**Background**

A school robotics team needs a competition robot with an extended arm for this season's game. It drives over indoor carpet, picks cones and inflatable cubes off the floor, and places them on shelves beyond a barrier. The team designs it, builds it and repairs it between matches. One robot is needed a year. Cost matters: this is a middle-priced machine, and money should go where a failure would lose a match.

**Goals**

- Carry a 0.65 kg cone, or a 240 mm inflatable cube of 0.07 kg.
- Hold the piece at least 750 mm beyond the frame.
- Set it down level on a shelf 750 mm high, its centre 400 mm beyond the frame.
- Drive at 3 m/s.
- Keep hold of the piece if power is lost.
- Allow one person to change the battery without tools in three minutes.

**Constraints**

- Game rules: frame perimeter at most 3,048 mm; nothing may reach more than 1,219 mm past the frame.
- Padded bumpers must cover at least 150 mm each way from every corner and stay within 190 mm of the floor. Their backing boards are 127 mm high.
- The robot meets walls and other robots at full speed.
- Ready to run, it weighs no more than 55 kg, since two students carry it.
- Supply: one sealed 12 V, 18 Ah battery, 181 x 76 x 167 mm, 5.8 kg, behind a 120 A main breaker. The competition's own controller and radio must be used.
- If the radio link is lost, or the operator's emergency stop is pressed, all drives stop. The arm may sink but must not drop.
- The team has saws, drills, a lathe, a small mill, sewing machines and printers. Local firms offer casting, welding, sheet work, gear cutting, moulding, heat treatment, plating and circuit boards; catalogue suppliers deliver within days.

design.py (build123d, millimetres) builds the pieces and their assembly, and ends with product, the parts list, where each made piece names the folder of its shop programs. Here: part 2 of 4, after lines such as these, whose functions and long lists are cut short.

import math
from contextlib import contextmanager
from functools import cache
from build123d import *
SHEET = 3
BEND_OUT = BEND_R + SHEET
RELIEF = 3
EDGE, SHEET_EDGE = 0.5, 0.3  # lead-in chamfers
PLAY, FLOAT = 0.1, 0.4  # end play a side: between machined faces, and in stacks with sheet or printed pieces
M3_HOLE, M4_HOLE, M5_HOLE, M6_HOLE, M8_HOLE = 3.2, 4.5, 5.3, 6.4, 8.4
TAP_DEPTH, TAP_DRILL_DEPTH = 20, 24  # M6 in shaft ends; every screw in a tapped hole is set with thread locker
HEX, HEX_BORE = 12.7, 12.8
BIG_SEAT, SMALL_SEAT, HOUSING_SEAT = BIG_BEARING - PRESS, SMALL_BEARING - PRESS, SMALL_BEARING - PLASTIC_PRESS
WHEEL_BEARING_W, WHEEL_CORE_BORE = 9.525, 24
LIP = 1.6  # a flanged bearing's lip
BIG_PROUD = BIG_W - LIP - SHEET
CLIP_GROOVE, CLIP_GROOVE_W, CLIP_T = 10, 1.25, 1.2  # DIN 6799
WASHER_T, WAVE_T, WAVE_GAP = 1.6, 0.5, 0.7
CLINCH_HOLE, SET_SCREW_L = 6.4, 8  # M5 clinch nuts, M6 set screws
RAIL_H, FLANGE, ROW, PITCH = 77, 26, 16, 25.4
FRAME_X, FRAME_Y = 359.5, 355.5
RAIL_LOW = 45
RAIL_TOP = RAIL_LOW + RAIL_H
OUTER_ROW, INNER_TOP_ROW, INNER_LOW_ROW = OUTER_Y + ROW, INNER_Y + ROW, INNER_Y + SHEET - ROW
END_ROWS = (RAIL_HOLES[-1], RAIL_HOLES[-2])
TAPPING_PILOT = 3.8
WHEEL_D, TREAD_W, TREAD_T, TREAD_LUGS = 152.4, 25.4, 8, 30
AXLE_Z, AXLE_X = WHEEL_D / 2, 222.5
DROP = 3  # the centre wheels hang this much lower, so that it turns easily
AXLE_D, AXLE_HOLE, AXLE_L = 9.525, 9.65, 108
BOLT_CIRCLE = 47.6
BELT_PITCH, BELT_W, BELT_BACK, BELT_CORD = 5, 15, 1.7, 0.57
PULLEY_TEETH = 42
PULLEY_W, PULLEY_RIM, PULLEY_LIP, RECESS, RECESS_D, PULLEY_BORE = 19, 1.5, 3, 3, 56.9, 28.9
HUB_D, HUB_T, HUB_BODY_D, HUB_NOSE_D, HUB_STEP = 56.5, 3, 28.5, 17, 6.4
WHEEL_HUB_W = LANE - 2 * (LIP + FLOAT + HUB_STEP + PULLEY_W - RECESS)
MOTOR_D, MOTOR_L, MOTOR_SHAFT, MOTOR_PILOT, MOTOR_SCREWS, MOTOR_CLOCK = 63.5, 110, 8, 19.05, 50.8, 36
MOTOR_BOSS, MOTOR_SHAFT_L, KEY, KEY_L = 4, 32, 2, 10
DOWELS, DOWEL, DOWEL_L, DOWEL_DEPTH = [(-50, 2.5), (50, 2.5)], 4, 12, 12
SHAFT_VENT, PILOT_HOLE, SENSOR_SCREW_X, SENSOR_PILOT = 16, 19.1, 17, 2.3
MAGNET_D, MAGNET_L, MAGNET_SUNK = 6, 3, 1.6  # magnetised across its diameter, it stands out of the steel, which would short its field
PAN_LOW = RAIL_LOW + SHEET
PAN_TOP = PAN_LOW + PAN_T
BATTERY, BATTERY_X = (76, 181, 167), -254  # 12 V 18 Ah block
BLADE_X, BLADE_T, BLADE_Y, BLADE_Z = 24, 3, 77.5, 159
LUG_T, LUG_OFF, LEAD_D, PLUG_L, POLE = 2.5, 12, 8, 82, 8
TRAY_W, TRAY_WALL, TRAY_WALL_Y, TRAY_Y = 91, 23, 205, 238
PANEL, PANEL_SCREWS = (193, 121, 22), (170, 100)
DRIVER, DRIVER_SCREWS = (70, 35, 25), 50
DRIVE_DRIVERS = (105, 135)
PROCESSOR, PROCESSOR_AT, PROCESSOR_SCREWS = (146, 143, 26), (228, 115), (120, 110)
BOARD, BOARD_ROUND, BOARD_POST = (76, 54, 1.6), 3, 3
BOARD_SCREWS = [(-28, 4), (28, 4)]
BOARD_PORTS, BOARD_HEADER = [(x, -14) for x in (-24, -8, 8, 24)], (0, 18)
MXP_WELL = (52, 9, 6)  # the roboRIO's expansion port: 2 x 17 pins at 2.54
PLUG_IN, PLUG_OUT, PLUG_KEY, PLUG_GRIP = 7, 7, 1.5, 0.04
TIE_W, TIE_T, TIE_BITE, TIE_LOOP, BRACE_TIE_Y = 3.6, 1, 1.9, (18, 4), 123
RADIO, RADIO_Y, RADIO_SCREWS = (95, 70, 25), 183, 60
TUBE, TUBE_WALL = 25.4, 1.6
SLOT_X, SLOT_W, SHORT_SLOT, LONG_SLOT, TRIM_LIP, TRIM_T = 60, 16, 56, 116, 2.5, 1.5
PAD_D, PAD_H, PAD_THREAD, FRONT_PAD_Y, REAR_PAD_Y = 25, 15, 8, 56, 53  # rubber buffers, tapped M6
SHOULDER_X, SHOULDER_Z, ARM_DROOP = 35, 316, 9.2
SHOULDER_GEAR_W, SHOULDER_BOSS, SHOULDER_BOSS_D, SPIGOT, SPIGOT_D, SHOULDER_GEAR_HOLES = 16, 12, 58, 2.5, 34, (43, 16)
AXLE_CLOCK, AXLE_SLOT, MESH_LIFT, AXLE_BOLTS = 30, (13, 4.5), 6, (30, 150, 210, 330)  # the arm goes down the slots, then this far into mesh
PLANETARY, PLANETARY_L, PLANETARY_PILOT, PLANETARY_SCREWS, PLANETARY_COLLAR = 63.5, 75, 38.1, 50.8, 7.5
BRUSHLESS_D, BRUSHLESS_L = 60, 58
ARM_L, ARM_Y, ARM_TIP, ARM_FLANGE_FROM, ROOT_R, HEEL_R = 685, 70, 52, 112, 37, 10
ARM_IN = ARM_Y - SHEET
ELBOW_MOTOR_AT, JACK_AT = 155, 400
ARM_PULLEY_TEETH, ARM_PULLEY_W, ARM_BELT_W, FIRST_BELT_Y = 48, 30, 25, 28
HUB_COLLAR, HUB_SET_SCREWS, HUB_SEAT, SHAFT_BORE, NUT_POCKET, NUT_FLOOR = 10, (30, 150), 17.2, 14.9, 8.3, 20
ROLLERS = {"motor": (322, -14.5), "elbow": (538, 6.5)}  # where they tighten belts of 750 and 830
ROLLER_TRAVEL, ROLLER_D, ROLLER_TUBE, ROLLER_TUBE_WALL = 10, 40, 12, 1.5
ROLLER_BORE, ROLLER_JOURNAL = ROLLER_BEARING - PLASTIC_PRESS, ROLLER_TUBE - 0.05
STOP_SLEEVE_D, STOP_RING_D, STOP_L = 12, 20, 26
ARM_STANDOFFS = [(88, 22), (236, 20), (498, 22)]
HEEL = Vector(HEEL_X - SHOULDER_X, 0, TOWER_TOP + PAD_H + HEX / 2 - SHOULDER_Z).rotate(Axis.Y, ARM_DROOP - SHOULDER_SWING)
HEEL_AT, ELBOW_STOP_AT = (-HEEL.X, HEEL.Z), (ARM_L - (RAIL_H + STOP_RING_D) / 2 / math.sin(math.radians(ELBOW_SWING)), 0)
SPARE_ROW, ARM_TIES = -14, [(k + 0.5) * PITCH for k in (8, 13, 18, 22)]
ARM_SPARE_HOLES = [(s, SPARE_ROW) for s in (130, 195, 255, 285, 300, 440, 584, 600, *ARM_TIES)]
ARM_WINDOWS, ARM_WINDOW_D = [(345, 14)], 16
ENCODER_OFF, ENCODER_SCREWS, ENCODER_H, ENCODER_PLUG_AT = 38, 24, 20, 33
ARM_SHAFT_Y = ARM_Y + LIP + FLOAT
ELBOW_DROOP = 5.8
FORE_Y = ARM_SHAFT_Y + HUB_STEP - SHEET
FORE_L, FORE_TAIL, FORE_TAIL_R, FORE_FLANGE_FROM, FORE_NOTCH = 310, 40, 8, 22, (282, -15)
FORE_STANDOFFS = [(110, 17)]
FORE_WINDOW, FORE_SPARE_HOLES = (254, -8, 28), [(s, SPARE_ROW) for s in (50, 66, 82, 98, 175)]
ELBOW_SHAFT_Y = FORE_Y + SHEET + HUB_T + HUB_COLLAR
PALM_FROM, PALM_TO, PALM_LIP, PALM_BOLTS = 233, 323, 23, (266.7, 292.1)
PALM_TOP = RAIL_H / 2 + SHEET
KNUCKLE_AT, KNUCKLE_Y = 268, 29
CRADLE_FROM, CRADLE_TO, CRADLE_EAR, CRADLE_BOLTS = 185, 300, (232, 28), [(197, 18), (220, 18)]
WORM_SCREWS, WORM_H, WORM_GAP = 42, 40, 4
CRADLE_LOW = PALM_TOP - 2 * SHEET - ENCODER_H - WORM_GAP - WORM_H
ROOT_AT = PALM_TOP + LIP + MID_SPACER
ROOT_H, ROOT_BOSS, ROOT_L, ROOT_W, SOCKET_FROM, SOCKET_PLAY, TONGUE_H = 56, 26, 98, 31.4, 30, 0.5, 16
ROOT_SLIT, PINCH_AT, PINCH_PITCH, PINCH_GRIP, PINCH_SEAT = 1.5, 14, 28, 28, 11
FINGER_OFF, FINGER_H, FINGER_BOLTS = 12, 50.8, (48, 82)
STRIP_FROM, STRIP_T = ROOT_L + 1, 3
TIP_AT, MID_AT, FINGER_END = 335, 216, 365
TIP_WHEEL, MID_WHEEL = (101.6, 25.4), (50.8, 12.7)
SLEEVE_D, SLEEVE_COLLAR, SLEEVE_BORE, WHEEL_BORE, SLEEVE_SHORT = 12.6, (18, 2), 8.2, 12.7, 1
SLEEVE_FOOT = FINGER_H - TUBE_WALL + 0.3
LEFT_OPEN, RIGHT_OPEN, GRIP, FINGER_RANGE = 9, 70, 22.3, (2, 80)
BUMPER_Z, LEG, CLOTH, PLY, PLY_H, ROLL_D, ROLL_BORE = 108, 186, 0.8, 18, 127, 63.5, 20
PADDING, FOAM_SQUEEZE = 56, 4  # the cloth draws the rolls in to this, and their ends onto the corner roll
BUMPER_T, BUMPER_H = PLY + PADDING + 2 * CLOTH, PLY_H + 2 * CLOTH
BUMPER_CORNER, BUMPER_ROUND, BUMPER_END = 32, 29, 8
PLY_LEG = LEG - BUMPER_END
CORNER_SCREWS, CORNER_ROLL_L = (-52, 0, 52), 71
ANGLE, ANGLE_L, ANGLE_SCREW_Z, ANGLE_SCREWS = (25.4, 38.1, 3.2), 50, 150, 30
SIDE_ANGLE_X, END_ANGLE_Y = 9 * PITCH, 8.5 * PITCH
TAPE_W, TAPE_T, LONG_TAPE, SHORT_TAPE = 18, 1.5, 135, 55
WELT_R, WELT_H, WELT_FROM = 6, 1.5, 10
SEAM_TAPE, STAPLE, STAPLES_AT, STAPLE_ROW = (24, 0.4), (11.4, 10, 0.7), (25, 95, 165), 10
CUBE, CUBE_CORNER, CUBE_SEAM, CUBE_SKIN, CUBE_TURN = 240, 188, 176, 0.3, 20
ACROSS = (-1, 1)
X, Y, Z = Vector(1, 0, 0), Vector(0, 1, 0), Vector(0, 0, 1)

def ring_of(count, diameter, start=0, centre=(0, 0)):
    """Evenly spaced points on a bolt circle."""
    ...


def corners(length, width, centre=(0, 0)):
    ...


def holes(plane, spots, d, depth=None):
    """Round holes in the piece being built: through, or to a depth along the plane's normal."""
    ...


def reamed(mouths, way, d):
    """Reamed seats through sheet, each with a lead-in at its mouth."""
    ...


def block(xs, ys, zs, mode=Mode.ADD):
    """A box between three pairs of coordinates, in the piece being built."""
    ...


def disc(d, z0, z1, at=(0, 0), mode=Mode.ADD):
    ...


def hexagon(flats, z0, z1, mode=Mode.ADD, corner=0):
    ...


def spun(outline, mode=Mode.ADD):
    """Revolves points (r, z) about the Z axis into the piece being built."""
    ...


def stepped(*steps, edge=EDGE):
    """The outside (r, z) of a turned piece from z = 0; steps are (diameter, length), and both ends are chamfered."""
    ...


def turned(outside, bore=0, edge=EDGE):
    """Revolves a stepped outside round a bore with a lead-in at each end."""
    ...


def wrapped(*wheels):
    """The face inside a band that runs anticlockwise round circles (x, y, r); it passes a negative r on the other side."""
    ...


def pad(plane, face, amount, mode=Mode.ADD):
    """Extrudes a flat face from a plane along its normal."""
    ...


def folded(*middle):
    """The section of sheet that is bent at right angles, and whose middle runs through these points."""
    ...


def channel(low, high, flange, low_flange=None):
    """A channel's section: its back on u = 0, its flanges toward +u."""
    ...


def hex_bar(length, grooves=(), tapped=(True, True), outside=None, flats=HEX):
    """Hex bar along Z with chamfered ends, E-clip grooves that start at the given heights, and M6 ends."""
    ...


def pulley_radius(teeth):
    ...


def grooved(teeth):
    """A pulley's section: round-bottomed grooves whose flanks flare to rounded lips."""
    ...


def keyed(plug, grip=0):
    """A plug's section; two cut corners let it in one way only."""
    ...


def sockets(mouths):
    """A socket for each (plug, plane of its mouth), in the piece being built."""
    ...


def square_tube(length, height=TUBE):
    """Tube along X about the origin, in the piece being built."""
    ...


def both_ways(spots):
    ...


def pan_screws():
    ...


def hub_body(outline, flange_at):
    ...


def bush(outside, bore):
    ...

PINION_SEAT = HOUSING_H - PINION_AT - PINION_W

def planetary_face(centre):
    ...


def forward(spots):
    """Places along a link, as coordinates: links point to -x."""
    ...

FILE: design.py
def link_rail(way, flange_from, length, tail):
    """A channel from flange_from to length, with flanges toward way * y, and its bare web running back round the pivot."""
    half, flat = RAIL_H / 2, RAIL_H / 2 - BEND_OUT - RELIEF
    pad(Plane.YZ.offset(-length), channel(-half, half, FLANGE) if way > 0 else channel(-half, half, FLANGE).mirror(Plane.YZ), length - flange_from)
    block((-flange_from, -flange_from + 2 * RELIEF), (0, way * SHEET), (-flat, flat))
    pad(Plane.XZ, tail, -way * SHEET)
    holes(Plane.XY, [(x, way * ROW) for x in ((k + 0.5) * -PITCH for k in range(30)) if flange_from + 8 < -x < length - 8], M5_HOLE)


def arm_standoffs():
    return forward([*ARM_STANDOFFS, HEEL_AT, ELBOW_STOP_AT])


def arm_rail(way):
    neck = -ARM_FLANGE_FROM + RELIEF + 3
    link_rail(way, ARM_FLANGE_FROM, ARM_L + ARM_TIP, wrapped((neck, 3 - ROOT_R, 3), (0, 0, ROOT_R), (neck, ROOT_R - 3, 3)))
    pad(Plane.XZ, wrapped((0, 0, ROOT_R - HEEL_R), (HEEL.X, HEEL.Z, HEEL_R)), -way * SHEET)
    reamed([X * -JACK_AT, X * -ARM_L], Y * way, BIG_SEAT)
    holes(Plane.XZ, arm_standoffs(), M6_HOLE)
    with BuildSketch(Plane.XZ) as slots:  # the rollers slide in them to tension the belts
        with Locations(*forward(ROLLERS.values())):
            SlotCenterToCenter(ROLLER_TRAVEL, M8_HOLE, rotation=90)
    extrude(slots.sketch, amount=SHEET, both=True, mode=Mode.SUBTRACT)
    holes(Plane.XZ, forward(ARM_WINDOWS), ARM_WINDOW_D)


def encoder_screws():
    return [(-s, side * ENCODER_SCREWS / 2) for s in (ENCODER_OFF, ARM_L - ENCODER_OFF) for side in ACROSS]


def make_left_arm_rail():
    with BuildPart() as rail:
        arm_rail(1)
        reamed([(0, 0, 0)], Y, SPIGOT_D)
        holes(Plane.XZ, ring_of(6, BOLT_CIRCLE) + forward(ARM_SPARE_HOLES), M5_HOLE)
        reamed([X * -ELBOW_MOTOR_AT], Y, BIG_SEAT)
    return rail.part


def make_right_arm_rail():
    with BuildPart() as rail:
        arm_rail(-1)
        reamed([(0, 0, 0)], -Y, BIG_SEAT)
        planetary_face((-ELBOW_MOTOR_AT, 0))
        holes(Plane.XZ, encoder_screws(), M4_HOLE)
        holes(Plane.XZ, forward(ARM_SPARE_HOLES[2:]), M5_HOLE)
    return rail.part


def make_arm_standoff():
    return hex_bar(2 * ARM_IN)


STOP_SLEEVE = stepped((STOP_SLEEVE_D, STOP_L), edge=0.2)


def make_stop_sleeve():
    return bush(STOP_SLEEVE, M6_HOLE)


ARM_HUB = stepped((HUB_NOSE_D, HUB_STEP), (HUB_D, HUB_T), (HUB_BODY_D, HUB_COLLAR), edge=0.3)


def set_screw_planes():
    """On two flats of the shaft, looking outward; z = 0 is the face that the hub's flange lies on."""
    ways = [X.rotate(Axis.Z, angle) for angle in HUB_SET_SCREWS]
    return [Plane(way * HEX / 2 + Z * (HUB_T + HUB_COLLAR / 2), x_dir=Z, z_dir=way) for way in ways]


def make_arm_hub():
    """Two set screws take the play out of its hex, and hold it along the shaft."""
    with BuildPart() as hub:
        hub_body(ARM_HUB, HUB_STEP)
        for flat in set_screw_planes():
            holes(flat, [(HUB_STEP, 0)], 6, HUB_BODY_D / 2)
    return hub.part


def arm_pulley(belts):
    """One hub lies on z = 0, centred by its nose; the round bore rides on the shaft's corners, and the nuts sit in pockets."""
    r, top, seat_r, bore_r = pulley_radius(ARM_PULLEY_TEETH), belts * ARM_PULLEY_W, HUB_SEAT / 2, SHAFT_BORE / 2
    with BuildPart() as wheel:
        pad(Plane.XY, grooved(ARM_PULLEY_TEETH), top)
        for k in range(belts):
            for z in (k * ARM_PULLEY_W, (k + 1) * ARM_PULLEY_W - PULLEY_RIM):
                disc(2 * (r + PULLEY_LIP), z, z + PULLEY_RIM)
        spun([(0, 0), (seat_r + EDGE, 0), (seat_r, EDGE), (seat_r, HUB_STEP + EDGE), (bore_r, HUB_STEP + 3 * EDGE),
              (bore_r, top - 2 * EDGE), (bore_r + 2 * EDGE, top), (0, top)], Mode.SUBTRACT)
        holes(Plane.XY, ring_of(3, BOLT_CIRCLE), M5_HOLE)
        with BuildSketch(Plane.XY.offset(NUT_FLOOR)):
            with Locations(*ring_of(3, BOLT_CIRCLE)):
                RegularPolygon(NUT_POCKET / 2, 6, major_radius=False)
        extrude(amount=top, mode=Mode.SUBTRACT)
    return wheel.part


def make_motor_pulley():
    """In black it is the elbow's pulley too."""
    return arm_pulley(1)


def make_twin_pulley():
    """Both belts run on it, so that no torque passes the jackshaft."""
    return arm_pulley(2)


def make_jackshaft():
    return hex_bar(2 * ARM_SHAFT_Y)


def make_elbow_shaft():
    """Set screws place its pulley, so that no groove weakens it where the belt bends it."""
    return hex_bar(2 * ELBOW_SHAFT_Y)


ROLLER = stepped((ROLLER_D, ARM_PULLEY_W))


def make_belt_roller():
    with BuildPart() as roller:
        turned(ROLLER, ROLLER_BORE)
    return roller.part


def make_roller_tube():
    """A roller's fixed axle, clamped between the rails"""
    with BuildPart() as tube:
        disc(ROLLER_JOURNAL, 0, 2 * ARM_IN)
        holes(Plane.XY, [(0, 0)], ROLLER_TUBE - 2 * ROLLER_TUBE_WALL)
    return tube.part


# ---------------------------------------------------------------- forearm and gripper

def forearm_rail(way):
    neck, high = -FORE_FLANGE_FROM + RELIEF + 3, ROOT_R - 3
    tail = [(FORE_TAIL - FORE_TAIL_R, side * (ROOT_R - FORE_TAIL_R), FORE_TAIL_R) for side in ACROSS]
    with BuildPart() as rail:
        link_rail(way, FORE_FLANGE_FROM, FORE_L, wrapped((neck, -high, 3), *tail, (neck, high, 3)))
        block((-FORE_L, -FORE_NOTCH[0]), (-FLANGE, FLANGE), (-RAIL_H, FORE_NOTCH[1]), Mode.SUBTRACT)
        holes(Plane.XZ, [(0, 0)], HUB_SEAT)
        holes(Plane.XZ, ring_of(6, BOLT_CIRCLE) + forward(CRADLE_BOLTS + FORE_SPARE_HOLES), M5_HOLE)
        holes(Plane.XZ, forward(FORE_STANDOFFS), M6_HOLE)
        holes(Plane.XZ, forward([FORE_WINDOW[:2]]), FORE_WINDOW[2])
    return rail.part


def make_left_forearm_rail():
    return forearm_rail(-1)


def make_right_forearm_rail():
    return forearm_rail(1)


def make_forearm_standoff():
    return hex_bar(2 * FORE_Y)


def knuckles():
    return [(-KNUCKLE_AT, side * KNUCKLE_Y) for side in ACROSS]


def palm_bolts():
    return [(-s, side * (FORE_Y + ROW)) for s in PALM_BOLTS for side in ACROSS]


def worm_screws():
    return [spot for centre in knuckles() for spot in ring_of(3, WORM_SCREWS, 60, centre)]


def make_palm():
    """A Z section across the forearm, lip down in front and up behind."""
    half, wide = SHEET / 2, FORE_Y + FLANGE
    level, front, back = PALM_TOP - half, -PALM_TO + half, -PALM_FROM - half
    with BuildPart() as palm:
        pad(Plane.XZ.offset(-wide), folded((front, PALM_TOP - PALM_LIP), (front, level), (back, level), (back, PALM_TOP - SHEET + PALM_LIP)), 2 * wide)
        reamed([(x, y, PALM_TOP) for x, y in knuckles()], -Z, BIG_SEAT)
        holes(Plane.XY, palm_bolts(), M5_HOLE)
        holes(Plane.XY, [(x - ENCODER_OFF, y + side * ENCODER_SCREWS / 2) for x, y in knuckles() for side in ACROSS], M4_HOLE)
    return palm.part


def make_motor_cradle():
    """Carries the finger motors and the lower finger bearings"""
    half, (ear_to, ear_top) = SHEET / 2, CRADLE_EAR
    side, level = FORE_Y - half, CRADLE_LOW + half
    with BuildPart() as cradle:
        pad(Plane.YZ.offset(-CRADLE_TO), folded((-side, ear_top), (-side, level), (side, level), (side, ear_top)), CRADLE_TO - CRADLE_FROM)
        for way in ACROSS:
            block((-CRADLE_TO, -ear_to), (way * (FORE_Y - BEND_OUT - RELIEF), way * FORE_Y), (CRADLE_LOW, ear_top), Mode.SUBTRACT)
        reamed([(x, y, CRADLE_LOW) for x, y in knuckles()], Z, BIG_SEAT)
        holes(Plane.XY, worm_screws(), M5_HOLE)
        holes(Plane.XZ, forward(CRADLE_BOLTS), M5_HOLE)
    return cradle.part


FINGER_SHAFT_FROM, FINGER_SHAFT_TO = CRADLE_LOW - LIP - FLOAT, ROOT_AT + ROOT_H
FINGER_SHAFT_L = FINGER_SHAFT_TO - FINGER_SHAFT_FROM


def make_finger_shaft():
    return hex_bar(FINGER_SHAFT_L)


def pinch_bolts():
    return [(PINCH_AT, side * PINCH_PITCH / 2) for side in ACROSS]


def make_finger_root():
    """About its pivot and its middle height, so that it serves either finger, turned over. A tongue fills the tube at the bolts,
    and two more bolts draw the slit boss shut on the shaft."""
    with BuildPart() as root:
        with BuildSketch():
            Circle(ROOT_BOSS)
            with Locations((-ROOT_L / 2, FINGER_OFF)):
                RectangleRounded(ROOT_L, ROOT_W, 2)
            RegularPolygon(HEX_BORE / 2, 6, major_radius=False, mode=Mode.SUBTRACT)
            Rectangle(ROOT_BOSS + 1, ROOT_SLIT, align=(Align.MIN, Align.CENTER), mode=Mode.SUBTRACT)
        extrude(amount=ROOT_H / 2, both=True)
        holes(Plane.XZ, pinch_bolts(), M5_HOLE)
        holes(Plane.XZ.offset(-PINCH_GRIP / 2), pinch_bolts(), PINCH_SEAT, -ROOT_BOSS)
        with BuildSketch(Plane.XZ.offset(PINCH_GRIP / 2)):
            with Locations(*pinch_bolts()):
                RegularPolygon(NUT_POCKET / 2, 6, major_radius=False)
        extrude(amount=ROOT_BOSS, mode=Mode.SUBTRACT)
        with BuildSketch(Plane.YZ.offset(-SOCKET_FROM)):
            with Locations((FINGER_OFF, 0)):
                Rectangle(TUBE + SOCKET_PLAY, FINGER_H + SOCKET_PLAY)
                Rectangle(TUBE - 2 * TUBE_WALL - SOCKET_PLAY, TONGUE_H, mode=Mode.SUBTRACT)
        extrude(amount=-ROOT_L, mode=Mode.SUBTRACT)
        holes(Plane.XZ, forward([(s, 0) for s in FINGER_BOLTS]), M5_HOLE)
    return root.part


FINGER_L, FINGER_MID = FINGER_END - SOCKET_FROM, (FINGER_END + SOCKET_FROM) / 2


def make_finger():
    with BuildPart() as finger:
        square_tube(FINGER_L, FINGER_H)
        holes(Plane.XZ, [(FINGER_MID - s, 0) for s in FINGER_BOLTS], M5_HOLE)
        axles = [(FINGER_MID - s, 0) for s in (TIP_AT, MID_AT)]
        holes(Plane.XY, axles, M8_HOLE)
        holes(Plane.XY, axles, WHEEL_BORE, FINGER_H)
    return finger.part


def make_grip_strip():
    """Lines a finger's inner face down to its lower edge, where a cone meets it"""
    with BuildPart() as strip:
        with BuildSketch():
            RectangleRounded(FINGER_END - STRIP_FROM, FINGER_H, 2)
        extrude(amount=STRIP_T)
    return strip.part


def sleeve_outline(wheel):
    """It stands on the finger's lower wall, passes through the upper one, and ends short of the washer, which presses on the wheel."""
    return stepped((SLEEVE_D, SLEEVE_FOOT), SLEEVE_COLLAR, (SLEEVE_D, wheel[1] - SLEEVE_SHORT), edge=0.3)


def make_tip_sleeve():
    return bush(sleeve_outline(TIP_WHEEL), SLEEVE_BORE)


def make_mid_sleeve():
    return bush(sleeve_outline(MID_WHEEL), SLEEVE_BORE)


# ---------------------------------------------------------------- bumpers, about the frame's corner; the legs run to -x and -y

@cache
def cushion(inset):
    """The padded L, less a skin of that thickness."""
    near, far, end = inset, BUMPER_T - inset, inset - LEG
    with BuildPart() as body:
        with BuildSketch() as plan:
            Polygon((end, near), (near, near), (near, end), (far, end), (far, far), (end, far), align=None)
            fillet(plan.vertices().sort_by(Axis((0, 0, 0), (1, 1, 0)))[-1], BUMPER_CORNER - inset)
        extrude(amount=BUMPER_H / 2 - inset)
        top = body.edges().group_by(Axis.Z)[-1]
        fillet([e for e in top if max(e.center().X, e.center().Y) > far - BUMPER_CORNER / 2], BUMPER_ROUND - inset)
        ends = [e for e in body.edges() if min(e.center().X, e.center().Y) < end + 0.01 and e.center().Z > 0.01 and max(e.center().X, e.center().Y) > near + 0.01]
        fillet(ends, BUMPER_END - inset)
    return body.part


def welt(inset):
    """The mitre seam, which stands out over the corner."""
    sunk, diagonal = WELT_R - WELT_H, (X + Y).normalized()
    top, reach = BUMPER_H / 2 - sunk, (BUMPER_T - BUMPER_CORNER) * math.sqrt(2) + BUMPER_CORNER - sunk
    start = diagonal * WELT_FROM + Z * top
    with BuildPart() as seam:
        with BuildLine() as path:
            FilletPolyline(start, diagonal * reach + Z * top, diagonal * reach, radius=BUMPER_ROUND - sunk)
        with BuildSketch(Plane(start, z_dir=diagonal)):
            Circle(WELT_R - inset)
        sweep(path=path.line)
        with Locations(Plane(start, z_dir=diagonal)):
            Sphere(WELT_R - inset)
    return seam.part


def make_bumper_cover():
    """The upper half of the cloth; turned over it is the lower half. The two are sewn to a pocket, which is drawn over the pad and
    stapled shut on the boards' backs."""
    with BuildPart() as cover:
        for inset, mode in ((0, Mode.ADD), (CLOTH, Mode.SUBTRACT)):
            add(cushion(inset), mode=mode)
            add(welt(inset), mode=mode)
    return cover.part


def angle_pilots(from_corner):
    """Pilot holes for a bracket, above and below the middle, so that a bumper fits either way up."""
    return corners(ANGLE_SCREWS, 2 * (ANGLE_SCREW_Z - BUMPER_Z), (-from_corner, 0))


def make_seam_tape():
    """Backs the seam between the halves of a cover, from end to end; each half is stitched to it"""
    width, thickness = SEAM_TAPE
    with BuildPart() as tape:
        for inset, mode in ((CLOTH, Mode.ADD), (CLOTH + thickness, Mode.SUBTRACT)):
            extrude(Pos(0, 0, -width / 2) * cushion(inset).faces().sort_by(Axis.Z)[0], amount=width, dir=Z, mode=mode)
        block((-LEG, PLY), (-LEG, PLY), (-width, width), Mode.SUBTRACT)
    return tape.part


SIDE_BOARD, END_BOARD = (-PLY_LEG, CLOTH + PLY), (-PLY_LEG, CLOTH)
WOOD_PILOT, CORNER_DEPTH, WOOD_HOLE, WOOD_SINK = 2.8, 26, 4.2, 8.2


def make_side_board():
    with BuildPart() as board:
        block(SIDE_BOARD, (-PLY_H / 2, PLY_H / 2), (0, PLY))
        holes(Plane.XY, angle_pilots(FRAME_X - SIDE_ANGLE_X), WOOD_PILOT)
        with Locations(*[(CLOTH + PLY / 2, y, PLY) for y in CORNER_SCREWS]):
            CounterSinkHole(WOOD_HOLE / 2, WOOD_SINK / 2, counter_sink_angle=90)
    return board.part


def make_end_board():
    with BuildPart() as board:
        block(END_BOARD, (-PLY_H / 2, PLY_H / 2), (0, PLY))
        holes(Plane.XY, angle_pilots(FRAME_Y - END_ANGLE_Y), WOOD_PILOT)
        holes(Plane.YZ.offset(END_BOARD[1]), [(y, PLY / 2) for y in CORNER_SCREWS], WOOD_PILOT, -CORNER_DEPTH)
    return board.part


ROLL_AT = BUMPER_T - CLOTH - ROLL_D / 2
FOAM_L = PLY_LEG + ROLL_AT - ROLL_D / 2 + FOAM_SQUEEZE


def foam_roll(length):
    with BuildPart() as roll:
        with BuildSketch():
            Circle(ROLL_D / 2)
            Circle(ROLL_BORE / 2, mode=Mode.SUBTRACT)
        extrude(amount=length)
    return roll.part


def make_foam_roll():
    return foam_roll(FOAM_L)


def make_corner_roll():
    return foam_roll(CORNER_ROLL_L)


SIDE_ANGLE = dict(row=FRAME_Y - OUTER_ROW, height=ANGLE_SCREW_Z - RAIL_TOP)
END_ANGLE = dict(row=FRAME_X - END_ROWS[0], height=ANGLE_SCREW_Z - RAIL_TOP - SHEET)


def bumper_angle(row, height):
    """Angle along X, its heel on the axis and its foot toward +y."""
    foot, upright, wall = ANGLE
    with BuildPart() as angle:
        with BuildSketch(Plane.YZ):
            Polygon((0, 0), (foot, 0), (foot, wall), (wall, wall), (wall, upright), (0, upright), align=None)
        extrude(amount=ANGLE_L / 2, both=True)
        holes(Plane.XY, both_ways([(PITCH / 2, row)]), M5_HOLE)
        with Locations(*[Plane((x, wall, z), z_dir=Y) for x, z in both_ways([(ANGLE_SCREWS / 2, height)])]):
            CounterSinkHole(WOOD_HOLE / 2, WOOD_SINK / 2, counter_sink_angle=90)
    return angle.part


def make_side_bumper_bracket():
    return bumper_angle(**SIDE_ANGLE)


def make_end_bumper_bracket():
    return bumper_angle(**END_ANGLE)


# ---------------------------------------------------------------- bought parts

def shank(d, length, point=0.6):
    tip = d / 2 - point if point < d / 2 else 0.4
    return [(0, -length), (tip, -length), (d / 2, point - length), (d / 2, 0)]


def make_button_screw(d, length):
    head, high, key = {3: (5.7, 1.65, 2), 4: (7.6, 2.2, 2.5), 5: (9.5, 2.75, 3), 6: (10.5, 3.3, 4), 8: (14, 4.4, 5)}[d]
    with BuildPart() as screw:
        spun([*shank(d, length, min(0.12 * d, 0.6)), (head / 2, 0), (head / 2, 0.15 * high), (0.42 * head, 0.55 * high), (0.2 * head + 0.2, high), (0, high)])
        hexagon(key, 0.45 * high, high, Mode.SUBTRACT)
    return screw.part


def make_tapping_screw(d, length):
    with BuildPart() as screw:
        spun([*shank(d, length, 0.8 * d), (0.95 * d, 0), (0.95 * d, 0.48 * d), (0.63 * d, 0.83 * d), (0, 0.83 * d)])
        for size in ((d, d / 5), (d / 5, d)):
            block((-size[0] / 2, size[0] / 2), (-size[1] / 2, size[1] / 2), (0.4 * d, d), Mode.SUBTRACT)
    return screw.part


def make_wood_screw(d, length):
    with BuildPart() as screw:
        spun([(0, -length), (d / 2, 1.2 * d - length), (d / 2, -d / 2), (d, 0), (0, 0)])
    return screw.part


def make_locknut(d):
    flats, body, high = {5: (8, 4.7, 6.2), 6: (10, 5.2, 7), 8: (13, 6.8, 9.2), AXLE_D: (14.3, 8.4, 11.5)}[d]
    with BuildPart() as nut:
        hexagon(flats, 0, body)
        disc(0.92 * flats, body, high)
        holes(Plane.XY, [(0, 0)], d)
    return nut.part


def make_hex_bolt(d, length, flats, high):
    with BuildPart() as bolt:
        spun([*shank(d, length), (0, 0)])
        hexagon(flats, 0, high)
    return bolt.part


def make_ring(bore, d, high):
    with BuildPart() as ring:
        disc(d, 0, high)
        holes(Plane.XY, [(0, 0)], bore)
    return ring.part


def make_e_clip():
    with BuildPart() as clip:
        add(make_ring(CLIP_GROOVE, 20, CLIP_T))
        block((0, 11), (-4.4, 4.4), (0, CLIP_T), Mode.SUBTRACT)
    return clip.part


def make_set_screw(d, length):
    with BuildPart() as screw:
        spun([*shank(d, length), (0, 0)])
        hexagon(d / 2, -d / 2, 0, Mode.SUBTRACT)
    return screw.part


def make_clinch_nut():
    with BuildPart() as nut:
        disc(8.7, 0, 2)
        disc(CLINCH_HOLE, -0.9, 0)
        holes(Plane.XY, [(0, 0)], 5)
    return nut.part


def make_dowel():
    with BuildPart() as pin:
        turned(stepped((DOWEL, DOWEL_L), edge=0.4))
    return pin.part


def make_staple():
    """Its crown is driven flush, to z = 0."""
    crown, leg, wire = STAPLE
    with BuildPart() as staple:
        block((-crown / 2, crown / 2), (-wire / 2, wire / 2), (-leg, 0))
        block((wire - crown / 2, crown / 2 - wire), (-wire, wire), (-leg, -wire / 2), Mode.SUBTRACT)
    return staple.part


def make_plug(kind):
    with BuildPart() as plug:
        pad(Plane.XY.offset(-PLUG_IN), keyed(kind, PLUG_GRIP), PLUG_IN + PLUG_OUT)
        chamfer(plug.edges().group_by(Axis.Z)[0], EDGE)
    return plug.part


def make_cable_tie():
    """About the lower corner of a left rail: through a hole of its flange and one of its web, and round the cables inside."""
    flange, web = ROW - TIE_BITE, RAIL_H / 2 + SPARE_ROW - TIE_BITE
    path = [(BEND_OUT, BEND_OUT, BEND_OUT), (flange, 0, 0), (flange, flange, 0), (SHEET, web, 0), (0, web, 0)]
    start = Plane.YZ.offset(-TIE_W / 2)
    with BuildPart() as tie:
        pad(start, wrapped(*[(y, z, r + TIE_T) for y, z, r in path]), TIE_W)
        block((-TIE_W / 2 - TIE_T, TIE_W / 2 + TIE_T), (-TIE_W, 0), (flange - TIE_W, flange))
        pad(start, wrapped(*path), TIE_W, Mode.SUBTRACT)
    return tie.part


TIE_REACH = HEX / 2 + TIE_T + TIE_LOOP[1] / 2


def make_bar_tie():
    """A tie round a hex bar along Z, linked to one round the cables that cross its +y flat; the two are drawn as one"""
    wide, high = TIE_LOOP
    with BuildPart() as tie:
        hexagon(HEX + 2 * TIE_T, -TIE_W / 2, TIE_W / 2)
        block((-TIE_W / 2, TIE_W / 2), (HEX / 2, TIE_REACH + high / 2 + TIE_T), (-wide / 2 - TIE_T, wide / 2 + TIE_T))
        block((-TIE_W, TIE_W), (TIE_REACH - high / 2, TIE_REACH + high / 2), (-wide / 2, wide / 2), Mode.SUBTRACT)
        hexagon(HEX, -TIE_W, TIE_W, Mode.SUBTRACT)
    return tie.part


def make_key():
    with BuildPart() as key:
        block((-KEY / 2, KEY / 2), (-KEY / 2, KEY / 2), (0, KEY_L))
    return key.part


def make_magnet():
    with BuildPart() as magnet:
        turned(stepped((MAGNET_D, MAGNET_L), edge=0.15))
    return magnet.part


def make_rubber_pad():
    """A buffer that stands on z = 0, with a tapped steel plate in its foot."""
    with BuildPart() as buffer:
        disc(PAD_D, 0, PAD_H)
        fillet(buffer.edges().group_by(Axis.Z)[-1], 2)
        holes(Plane.XY, [(0, 0)], 6, PAD_THREAD)
    return buffer.part


def make_outer_ring(d, width, ring, flanged):
    """A flanged ring's lip lies under z = 0; a plain one stands on it."""
    low = -LIP if flanged else 0
    with BuildPart() as outer:
        disc(d, low, low + width)
        if flanged:
            disc(d + 2.5, low, 0)
        holes(Plane.XY, [(0, 0)], ring + 0.1)
    return outer.part


def make_inner_ring(width, ring, flanged, hexed=False, bore=AXLE_D):
    low = -LIP if flanged else 0
    with BuildPart() as inner:
        disc(ring, low, low + width)
        if hexed:
            hexagon(HEX + 0.05, low, low + width, Mode.SUBTRACT)
        else:
            holes(Plane.XY, [(0, 0)], bore)
    return inner.part


def make_wheel_core():
    rim = WHEEL_D / 2 - TREAD_T
    with BuildPart() as core:
        with BuildSketch():
            Circle(rim)
            Circle(rim - 4, mode=Mode.SUBTRACT)
            with PolarLocations(rim / 2, 6, 30):
                Rectangle(rim - 2, 7)
        extrude(amount=TREAD_W / 2, both=True)
        disc(HUB_D, -WHEEL_HUB_W / 2, WHEEL_HUB_W / 2)
        for side in ACROSS:
            holes(Plane.XY.offset(side * WHEEL_HUB_W / 2), [(0, 0)], BIG_SEAT, -side * (WHEEL_BEARING_W + PLAY))
        holes(Plane.XY, [(0, 0)], WHEEL_CORE_BORE)
        holes(Plane.XY, ring_of(6, BOLT_CIRCLE), TAPPING_PILOT)
    return core.part


def make_wheel_tread():
    with BuildPart() as tread:
        disc(WHEEL_D, -TREAD_W / 2, TREAD_W / 2)
        holes(Plane.XY, [(0, 0)], WHEEL_D - 2 * TREAD_T)
        for side in ACROSS:
            with BuildSketch(Plane.XY.offset(side * TREAD_W / 2)):
                with PolarLocations(WHEEL_D / 2, TREAD_LUGS, 90 * side / TREAD_LUGS):
                    Rectangle(5, 4)
            extrude(amount=-side * 10, mode=Mode.SUBTRACT)
    return tread.part


def make_belt(width, *wheels):
    """A toothed belt on its pulleys, drawn by its back"""
    with BuildPart() as belt:
        start = Plane.XY.offset(-width / 2)
        pad(start, wrapped(*[(x, y, r + BELT_BACK) for x, y, r in wheels]), width)
        pad(start, wrapped(*wheels), width, Mode.SUBTRACT)
    return belt.part


def make_arm_belt(start, end, roller):
    """About the pulley further out; its roller presses on the back of the run that lies on the roller's side."""
    r, (s, z) = pulley_radius(ARM_PULLEY_TEETH), ROLLERS[roller]
    wheels = [(0, 0, r), (end - start, 0, r)]
    wheels.insert(2 if z > 0 else 1, (end - s, z, -ROLLER_D / 2 - BELT_BACK))
    return make_belt(ARM_BELT_W, *wheels)


def make_drive_stator():
    """Its face on z = 0, its can toward -z."""
    with BuildPart() as stator:
        r = MOTOR_D / 2
        spun([(0, -MOTOR_L - 3), (10, -MOTOR_L - 3), (10, -MOTOR_L), (r - 3, -MOTOR_L), (r, 3 - MOTOR_L),
              (r, -1), (r - 1, 0), (MOTOR_PILOT / 2, 0), (MOTOR_PILOT / 2, MOTOR_BOSS), (0, MOTOR_BOSS)])
        disc(42, 14 - MOTOR_L, -16, mode=Mode.SUBTRACT)
        disc(MOTOR_SHAFT + 0.1, 2 - MOTOR_L, MOTOR_BOSS, mode=Mode.SUBTRACT)
        holes(Plane.XY, ring_of(2, MOTOR_SCREWS), 5, -10)
    return stator.part


def make_drive_rotor():
    with BuildPart() as rotor:
        disc(MOTOR_SHAFT, 3 - MOTOR_L, MOTOR_SHAFT_L)
        disc(41, 15 - MOTOR_L, -17)
        block((MOTOR_SHAFT / 2 - KEY / 2 - 0.05, MOTOR_SHAFT), (-KEY / 2, KEY / 2), (PINION_SEAT, MOTOR_SHAFT_L), Mode.SUBTRACT)
    return rotor.part


def planetary_block(z0, z1, bore):
    with BuildSketch(Plane.XY.offset(z0)) as sketch:
        Rectangle(PLANETARY, PLANETARY)
        chamfer(sketch.vertices(), 11)
        Circle(bore / 2, mode=Mode.SUBTRACT)
    extrude(sketch.sketch, amount=z1 - z0)


def make_planetary_nose():
    with BuildPart() as nose:
        planetary_block(-14, 0, HUB_NOSE_D + 0.1)
        disc(PLANETARY_PILOT, 0, 2.5)
        holes(Plane.XY, [(0, 0)], HUB_NOSE_D + 0.1)
        holes(Plane.XY, ring_of(4, PLANETARY_SCREWS, 45), 5, -12)
    return nose.part


def make_planetary_ring():
    with BuildPart() as ring:
        planetary_block(15 - PLANETARY_L, -14, 48)
    return ring.part


def make_planetary_adapter():
    with BuildPart() as adapter:
        planetary_block(-PLANETARY_L, 15 - PLANETARY_L, 20)
    return adapter.part

def make_brushless_stator():
    back, r = -PLANETARY_L - BRUSHLESS_L, BRUSHLESS_D / 2
    with BuildPart() as stator:
        cap = [(0, back), (9, back), (10, back + 1), (r - 9, back + 1), (r - 8, back), (r - 4, back), (r, back + 4)]
        seam = [(r, -PLANETARY_L - 7), (r - 1, -PLANETARY_L - 6), (r, -PLANETARY_L - 5)]
        spun([*cap, *seam, (r, -PLANETARY_L), (0, -PLANETARY_L)])
        disc(52, back + 6, -PLANETARY_L - 12, mode=Mode.SUBTRACT)
        disc(MOTOR_SHAFT + 0.1, back + 2, -PLANETARY_L, mode=Mode.SUBTRACT)
    return stator.part


def make_brushless_rotor():
    """The motor's bell and shaft, with the first sun gear and stage."""
    back = -PLANETARY_L - BRUSHLESS_L
    with BuildPart() as rotor:
        disc(MOTOR_SHAFT, back + 3, -40)
        disc(51, back + 7, -PLANETARY_L - 13)
        disc(46, 16 - PLANETARY_L, -37.3)
        disc(12, -38, -28.3)
    return rotor.part


def make_planetary_output(length, tapped):
    """The last carrier and the hex shaft, cut to length."""
    with BuildPart() as output:
        disc(46, -37, -14.2)
        disc(12.4, -37, -28, mode=Mode.SUBTRACT)
        disc(HUB_NOSE_D, -15, PLANETARY_COLLAR)
        add(hex_bar(length, tapped=(False, False)))
        if tapped:
            holes(Plane.XY.offset(length), [(0, 0)], 6, -TAP_DEPTH)
    return output.part


WORM_CAN = (18, 22, 115)  # its offset, its height and its end


def make_worm_case():
    """Stands on three feet on z = 0; its motor points to +x."""
    off, high, end = WORM_CAN
    with BuildPart() as case:
        disc(52, 5, WORM_H)
        for spot in ring_of(3, WORM_SCREWS, 60):
            disc(9, 0, 5, spot)
        block((0, 32), (off - 11, off + 11), (high - 13, high + 13))
        with BuildSketch(Plane.YZ.offset(30)):
            with Locations((off, high)):
                Circle(18)
        extrude(amount=end - 30)
        holes(Plane.XY, [(0, 0)], 20.1)
        disc(34, 16, 28, mode=Mode.SUBTRACT)
        holes(Plane.XY, ring_of(3, WORM_SCREWS, 60), 5, 12)
    return case.part


def make_worm_wheel():
    with BuildPart() as wheel:
        disc(20, 5, WORM_H)
        disc(33, 16.2, 27.8)
        hexagon(HEX + 0.05, 0, WORM_H, Mode.SUBTRACT)
    return wheel.part


ENCODER_SOCKETS = [("Encoder plug", Plane((ENCODER_PLUG_AT, 0, ENCODER_H), x_dir=Y, z_dir=Z))]


def make_encoder_case():
    """Stands on two feet on z = 0, toward +x of its bore."""
    feet = [(ENCODER_OFF, side * ENCODER_SCREWS / 2) for side in ACROSS]
    with BuildPart() as case:
        pad(Plane.XY.offset(5), wrapped((0, 0, 22), (*feet[0], 6), (*feet[1], 6)), ENCODER_H - 5)
        for spot in feet:
            disc(10, 0, 5, spot)
        holes(Plane.XY, [(0, 0)], 20.1)
        disc(28, 10, 15, mode=Mode.SUBTRACT)
        holes(Plane.XY, feet, 4, 10)
        sockets(ENCODER_SOCKETS)
    return case.part


def make_encoder_rotor():
    with BuildPart() as rotor:
        disc(20, 5, ENCODER_H)
        disc(27, 10.1, 14.9)
        disc(HUB_NOSE_D, BIG_PROUD + 2 * PLAY, 5)
        hexagon(HEX + 0.05, 0, ENCODER_H, Mode.SUBTRACT)
    return rotor.part


DRIVE_ENCODER_H = 10
DRIVE_ENCODER_SOCKETS = [("Signal plug", Plane.XY.offset(DRIVE_ENCODER_H))]


def make_drive_encoder():
    with BuildPart() as case:
        with BuildSketch():
            RectangleRounded(2 * SENSOR_SCREW_X + 10, 22, 5)
        extrude(amount=3)
        block((-11, 11), (-11, 11), (3, DRIVE_ENCODER_H))
        sockets(DRIVE_ENCODER_SOCKETS)
        holes(Plane.XY, both_ways([(SENSOR_SCREW_X, 0)]), M3_HOLE)
    return case.part


def make_compliant_tyre(d, width):
    hub = 0.17 * d + 3
    with BuildPart() as tyre:
        with BuildSketch():
            Circle(d / 2)
            Circle(hub, mode=Mode.SUBTRACT)
            with PolarLocations(0.33 * d, 12 if d > 60 else 8):
                Trapezoid(0.1 * d, 0.14 * d, 80, rotation=90, mode=Mode.SUBTRACT)
        extrude(amount=width)
    return tyre.part


def make_compliant_hub(d, width):
    return make_ring(WHEEL_BORE, 2 * (0.17 * d + 3), width)


def boxed(size, round_by, screws=(), d=4):
    """An electronics case on z = 0."""
    with BuildSketch() as sketch:
        RectangleRounded(*size[:2], round_by)
    extrude(sketch.sketch, amount=size[2])
    if screws:
        holes(Plane.XY, screws, d, 9)


PANEL_TERMINAL_Y, PANEL_TERMINAL_TOP, PANEL_STUD, PANEL_CAN_X = 49, 35, (-84, 20), 70


def make_panel_board():
    """The studs, branch terminals and CAN terminal that stand out of the panel's case, on one plate"""
    low, top = PANEL[2] / 2, PANEL[2] / 2 + 2
    with BuildPart() as board:
        block((-92, 92), (-56, 56), (low, top))
        block((PANEL_CAN_X - 5, PANEL_CAN_X + 5), (-8, 8), (top, PANEL_TERMINAL_TOP))
        for side in ACROSS:
            block((-66, 86), (side * (PANEL_TERMINAL_Y - 11), side * PANEL[1] / 2), (top, PANEL_TERMINAL_TOP))
            disc(13, top, PANEL_TERMINAL_TOP, (PANEL_STUD[0], side * PANEL_STUD[1]))
    return board.part


def make_distribution_panel():
    with BuildPart() as panel:
        boxed(PANEL, 10, corners(*PANEL_SCREWS))
        for side in ACROSS:
            for x in (-48, -18, 12, 42):
                block((x - 5, x + 5), (side * 6, side * 32), (PANEL[2], 46))
        add(make_panel_board(), mode=Mode.SUBTRACT)
    return panel.part


CAN_OFF = 10
DRIVER_SOCKETS = [(plug, Plane((end * DRIVER[0] / 2, 0, DRIVER[2] / 2), x_dir=Y, z_dir=X * end)) for plug, end in (("Supply plug", -1), ("Motor plug", 1))]
DRIVER_SOCKETS += [("Signal plug", Plane((0, side * CAN_OFF, DRIVER[2]), x_dir=Y, z_dir=Z)) for side in ACROSS]


def make_motor_driver():
    with BuildPart() as driver:
        boxed(DRIVER, 3, both_ways([(DRIVER_SCREWS / 2, 0)]))
        for x in (-18, 18):
            block((x - 3, x + 3), (-DRIVER[1], DRIVER[1]), (DRIVER[2] - 1.5, DRIVER[2]), Mode.SUBTRACT)
        sockets(DRIVER_SOCKETS)
    return driver.part


PROCESSOR_RIM = PROCESSOR[2] + 6
PROCESSOR_PORTS = {"supply": (-63, -30), "network": (-30, 61), "bus": (-25, -61), "lamp": (40, -61)}
PROCESSOR_PLUGS = {"supply": "Terminal plug", "network": "Network plug", "bus": "Signal plug", "lamp": "Signal plug"}
PROCESSOR_SOCKETS = [(PROCESSOR_PLUGS[port], Plane((*at, PROCESSOR_RIM), x_dir=Y if port == "supply" else X, z_dir=Z))
                     for port, at in PROCESSOR_PORTS.items()]


def make_processor():
    high, (well_x, well_y), (long, wide, deep) = PROCESSOR[2], BOARD_HEADER, MXP_WELL
    with BuildPart() as case:
        boxed(PROCESSOR, 12, corners(*PROCESSOR_SCREWS))
        for side in ACROSS:
            block((-52, 52), (side * 56, side * 66), (high, PROCESSOR_RIM))
            block((side * 58, side * 68), (-48, 48), (high, PROCESSOR_RIM))
        sockets(PROCESSOR_SOCKETS)
        block((well_x - long / 2, well_x + long / 2), (well_y - wide / 2, well_y + wide / 2), (high - deep, high), Mode.SUBTRACT)
        holes(Plane.XY.offset(high), BOARD_SCREWS, 3, -8)
    return case.part


RADIO_PORTS, RADIO_PORT_Z = {"Signal plug": -10, "Network plug": 20}, 13
RADIO_SOCKETS = [(plug, Plane((x, -RADIO[1] / 2, RADIO_PORT_Z), x_dir=X, z_dir=-Y)) for plug, x in RADIO_PORTS.items()]


def make_radio():
    with BuildPart() as radio:
        boxed(RADIO, 8, both_ways([(RADIO_SCREWS / 2, 0)]))
        fillet(radio.edges().group_by(Axis.Z)[-1], 4)
        sockets(RADIO_SOCKETS)
    return radio.part


def make_regulator():
    with BuildPart() as case:
        boxed((30, 110, 4), 4)
        block((-15, 15), (-30, 30), (4, 28))
        holes(Plane.XY, [(0, side * 1.5 * PITCH) for side in ACROSS], M5_HOLE)
    return case.part


BREAKER_EARS = [(side * PITCH / 2, side * PITCH) for side in ACROSS]


def make_main_breaker():
    with BuildPart() as breaker:
        boxed((46, 72, 6), 6)
        block((-23, 23), (-18, 18), (6, 30))
        for x, y in BREAKER_EARS:
            disc(13, 6, 26, (-x, y))
        holes(Plane.XY, BREAKER_EARS, M5_HOLE)
    return breaker.part


def make_stop_button():
    with BuildPart() as button:
        turned(stepped((10, 6), edge=1))
    return button.part


def make_lamp():
    """Its shoulder on z = 0, its M22 neck below."""
    with BuildPart() as lamp:
        with BuildSketch(Plane.XZ):
            with BuildLine():
                Polyline((0, 46), (0, -28), (11, -28), (11, 0), (18, 0), (18, 28))
                RadiusArc((18, 28), (0, 46), -18)
            make_face()
        revolve(axis=Axis.Z)
    return lamp.part


def make_battery():
    w, length, high = BATTERY
    with BuildPart() as battery:
        with BuildSketch():
            RectangleRounded(w, length, 4)
        extrude(amount=high)
        for side in ACROSS:
            block((2, w), (side * (length / 2 - 34), side * length), (high - 16, high), Mode.SUBTRACT)
            block((BLADE_X, BLADE_X + BLADE_T), (side * BLADE_Y - 7, side * BLADE_Y + 7), (high - 16, high - 1))
        holes(Plane.YZ.offset(BLADE_X), both_ways([(BLADE_Y, BLADE_Z)]), M5_HOLE, BLADE_T)
    return battery.part


def make_battery_strap():
    w, _, high = BATTERY
    low = [(side * (TRAY_W / 2 - BEND_OUT), BEND_OUT - SHEET, BEND_OUT) for side in ACROSS]
    wall, top = [(side * TRAY_W / 2, TRAY_WALL - SHEET, 0) for side in ACROSS], [(side * w / 2, high, 0) for side in ACROSS]
    path = [*low, wall[1], top[1], top[0], wall[0]]
    with BuildPart() as strap:
        pad(Plane.XZ.offset(-12.5), wrapped(*[(x, z, r + 1.5) for x, z, r in path]), 25)
        pad(Plane.XZ.offset(-12.5), wrapped(*path), 25, Mode.SUBTRACT)
    return strap.part


def make_battery_plug():
    """Along X. The battery's half and the robot's half are drawn mated, as one"""
    with BuildPart() as plug:
        with BuildSketch(Plane.YZ):
            RectangleRounded(36, 16, 3)
            with Locations((-POLE, 0), (POLE, 0)):
                Circle(LEAD_D / 2, mode=Mode.SUBTRACT)
        extrude(amount=PLUG_L / 2, both=True)
        for side in ACROSS:
            block((-PLUG_L, PLUG_L), (-2, 2), (side * 6, side * 8), Mode.SUBTRACT)
    return plug.part


PLUG = Pos(-196, -122, 168) * Rot(0, 0, 65)


def pole(x, side):
    """A point on the line of one of the plug's poles; plus is side 1."""
    return tuple((PLUG * Pos(x, side * POLE, 0)).position)


def lug_face(side):
    return Vector(BATTERY_X + BLADE_X + BLADE_T + LUG_T, side * BLADE_Y, RAIL_LOW + BLADE_Z)


def make_battery_lead(side, *bends):
    """A stiff lead from its flag lug to the plug, where it lies in the frame. The heat-shrink over lug and bolt is left off"""
    bolt = lug_face(side)
    start = bolt - Y * side * LUG_OFF
    with BuildPart() as lead:
        with BuildLine() as path:
            FilletPolyline(start, *[start + bend for bend in bends], pole(135, -side), pole(-PLUG_L / 2, -side), radius=3 * LEAD_D)
        with BuildSketch(Plane(start, z_dir=X)):
            Circle(LEAD_D / 2)
        sweep(path=path.line)
        block((bolt.X - LUG_T, bolt.X), (bolt.Y + side * 6, start.Y - side * 6), (bolt.Z - 6, bolt.Z + 6))
        holes(Plane(bolt, z_dir=-X), [(0, 0)], M5_HOLE, LUG_T)
    return lead.part


def make_plus_lead():
    return make_battery_lead(-1, X * 30, Vector(20, 70, -2))


def make_minus_lead():
    return make_battery_lead(1, X * 62)


def make_edge_trim(length):
    """Rubber channel round a slot of the shelf, whose underside is z = 0"""
    with BuildPart() as trim:
        for z, high, grown in ((-TRIM_T, TRIM_T, TRIM_LIP), (0, SHEET, 0), (SHEET, TRIM_T, TRIM_LIP)):
            with BuildSketch(Plane.XY.offset(z)):
                SlotOverall(length + 2 * grown, SLOT_W + 2 * grown, rotation=90)
                SlotOverall(length - 2 * TRIM_T, SLOT_W - 2 * TRIM_T, rotation=90, mode=Mode.SUBTRACT)
            extrude(amount=high)
    return trim.part


def make_tape(length):
    with BuildPart() as tape:
        block((-length / 2, length / 2), (-TAPE_W / 2, TAPE_W / 2), (0, TAPE_T))
    return tape.part


def cushioned_cube(inset):
    """Six bulging panels, whose seams draw in between pointed corners."""
    corner, seam = CUBE_CORNER / 2 - inset, CUBE_SEAM / 2 - inset
    crown = 4 * (CUBE / 2 - inset) - corner - 2 * seam
    pole = lambda i, j: (i * corner, j * corner, corner) if i and j else (i * seam, j * seam, seam if i or j else crown)
    panel = Face.make_bezier_surface([[pole(i, j) for j in (-1, 0, 1)] for i in (-1, 0, 1)])
    return Solid(Shell([Plane(z_dir=way * side, origin=(0, 0, 0)).location * panel for way in (X, Y, Z) for side in ACROSS]))


def make_cube():
    """The inflated game piece."""
    with BuildPart() as cube:
        add(cushioned_cube(0))
        add(cushioned_cube(CUBE_SKIN), mode=Mode.SUBTRACT)
    return cube.part

# ---------------------------------------------------------------- where each copy goes, in the order of assembly

WORLD = Location()
# With the arm out, the frame rests nose down on the centre and front wheels
STANCE = Pos(0, 0, AXLE_Z) * Rot(0, -math.degrees(math.atan2(DROP, AXLE_X)), 0) * Pos(0, 0, -AXLE_Z)
SIDES = {"left": -1, "right": 1}
SHOULDER = Pos(SHOULDER_X, 0, SHOULDER_Z)
ARM, AXLE = SHOULDER * Rot(0, -ARM_DROOP, 0), SHOULDER * Rot(0, AXLE_CLOCK, 0)
FORE = ARM * Pos(-ARM_L, 0, 0) * Rot(0, -ELBOW_DROOP, 0)
OPENED = {-1: LEFT_OPEN, 1: RIGHT_OPEN}
OVER = Rot(180, 0, 0)
BELT_R = pulley_radius(PULLEY_TEETH)

PLACES, BODIES, STEPS = {}, {"frame": []}, [[]]
JOINS, JOINTS, STOPS, COUPLES, DRIVES, TYRES = [], [], [], [], [], []


def seat(frame, point, way, spin=0):
    """A place at a point of a frame, with its z along way."""
    return frame * Plane(point, x_dir=Y if abs(way.X) > 0.5 else X, z_dir=way).location * Rot(0, 0, spin)


def along(place, way=Z):
    return (place * Pos(way)).position - place.position


def spot(point):
    """A point of the level frame, as it stands on the floor."""
    return [round(v, 4) for v in (STANCE * Pos(point)).position]


def heading(way):
    return [round(v, 6) for v in along(STANCE, way)]


def copy(piece, body, *places):
    """Places copies of a piece on a body, and gives their names."""
    known = PLACES.setdefault(piece, [])
    names = [f"{piece}-{len(known) + k + 1}" for k in range(len(places))]
    known += places
    BODIES.setdefault(body, []).extend(names)
    return names


def step(names, *moves):
    """One step of the order; moves lead from the copies' place outward."""
    way = {"path": [heading(m) for m in moves]} if len(moves) > 1 else {"from": heading(moves[0].normalized()), "travel": round(moves[0].length)} if moves else {}
    STEPS[-1].append({"put": names, **way})
    return names


def fit(piece, body, places, *moves):
    return step(copy(piece, body, *(places if isinstance(places, list) else [places])), *moves)


def wind(piece, body, place):
    """Lays a strap, a tie, a trim or a belt in place."""
    names = copy(piece, body, place)
    STEPS[-1].append({"put": names, "in_place": "wound"})
    return names[0]


@contextmanager
def aside(name, *moves):
    """Builds a group on the bench, then brings it in; a cloth, which has no moves, is wrapped round its place."""
    STEPS.append([])
    yield
    steps = STEPS.pop()
    STEPS[-1].append({"group": name, "steps": steps})
    step(["@" + name], *moves)
    if not moves:
        STEPS[-1][-1]["in_place"] = "wound"


def screws(piece, body, seats):
    return fit(piece, body, seats, along(seats[0]) * (float(piece.rpartition("x")[2]) + 5))


def bolts(piece, body, seats, grip, *nut_moves):
    """Screws through a stack, and their locknuts."""
    screws(piece, body, seats)
    out = along(seats[0]) * (grip - float(piece.rpartition("x")[2]) - 2)
    fit("Locknut " + piece.split()[1].partition("x")[0], body, [s * Pos(0, 0, -grip) * OVER for s in seats], out, *nut_moves)


def capped(body, end):
    """A washer and a screw on the tapped end of a shaft that stands still or only swings to and fro."""
    fit("Shaft washer", body, end, along(end) * 10)
    screws("Screw M6x16", body, [end * Pos(0, 0, WASHER_T)])


def clipped(body, place):
    fit("E-clip", body, place, along(place, -X) * 30)


def clinch(host, seats):
    JOINS.extend([nut, host, "press"] for nut in fit("Clinch M5", "frame", seats, along(seats[0]) * 10))


def plug_in(body, hosts, places, mouths):
    """The plugs of units that stand alike."""
    for piece, mouth in mouths:
        seats = [place * mouth.location for place in places]
        JOINS.extend([plug, host, "press"] for plug, host in zip(fit(piece, body, seats, along(seats[0]) * (PLUG_IN + 3)), hosts))


def fit_plugged(piece, places, mouths, move):
    plug_in("frame", fit(piece, "frame", places, move), places, mouths)


def tie(piece, body, place, host):
    JOINS.append([wind(piece, body, place), host, "tie"])


def bearing(kind, host, body, place, turning, shaft=None):
    """Presses a bearing into its host along the place's z."""
    outer, = copy(kind + " outer ring", body, place)
    inner, = copy(kind + " inner ring", turning, shaft or place)
    step([outer, inner], along(place) * -15)
    JOINS.append([outer, host, "press"])
    return inner


def hinge(name, on, place, axis=Y, **more):
    JOINTS.append({"name": name, "type": "hinge", "on": on, "moves": name, "at": spot(place.position), "axis": heading(axis), **more})


def meshing(angle, teeth, toward, other_teeth):
    """The angle of a gear that lies toward a direction from a gear which stands at an angle."""
    return toward + 180 + 180 / other_teeth + (toward - angle) * teeth / other_teeth


def fit_pan():
    top = lambda x, y: Pos(x, y, PAN_TOP)
    fit("Pan", "frame", Pos(0, 0, PAN_LOW))
    step(copy("Distribution panel", "frame", top(0, 0)) + copy("Panel board", "frame", top(0, 0)), Z * 20)
    for side in ACROSS:
        fit_plugged("Motor driver", [top(end * DRIVE_DRIVERS[0], side * DRIVE_DRIVERS[1]) * Rot(0, 0, 90 * side) for end in ACROSS], DRIVER_SOCKETS, Z * 60)
    fit_plugged("Processor", [top(*PROCESSOR_AT)], PROCESSOR_SOCKETS, Z * 60)
    screws("Screw M4x12", "frame", [seat(WORLD, (x, y, PAN_LOW), -Z) for x, y in pan_screws()])
    board = top(*PROCESSOR_AT) * Pos(0, 0, PROCESSOR[2] + BOARD_POST)
    fit("Board spacer", "frame", [board * Pos(x, y, -BOARD_POST) for x, y in BOARD_SCREWS], Z * 20)
    fit("Encoder board", "frame", board, Z * 20)
    screws("Screw M3x10", "frame", [board * Pos(x, y, BOARD[2]) for x, y in BOARD_SCREWS])
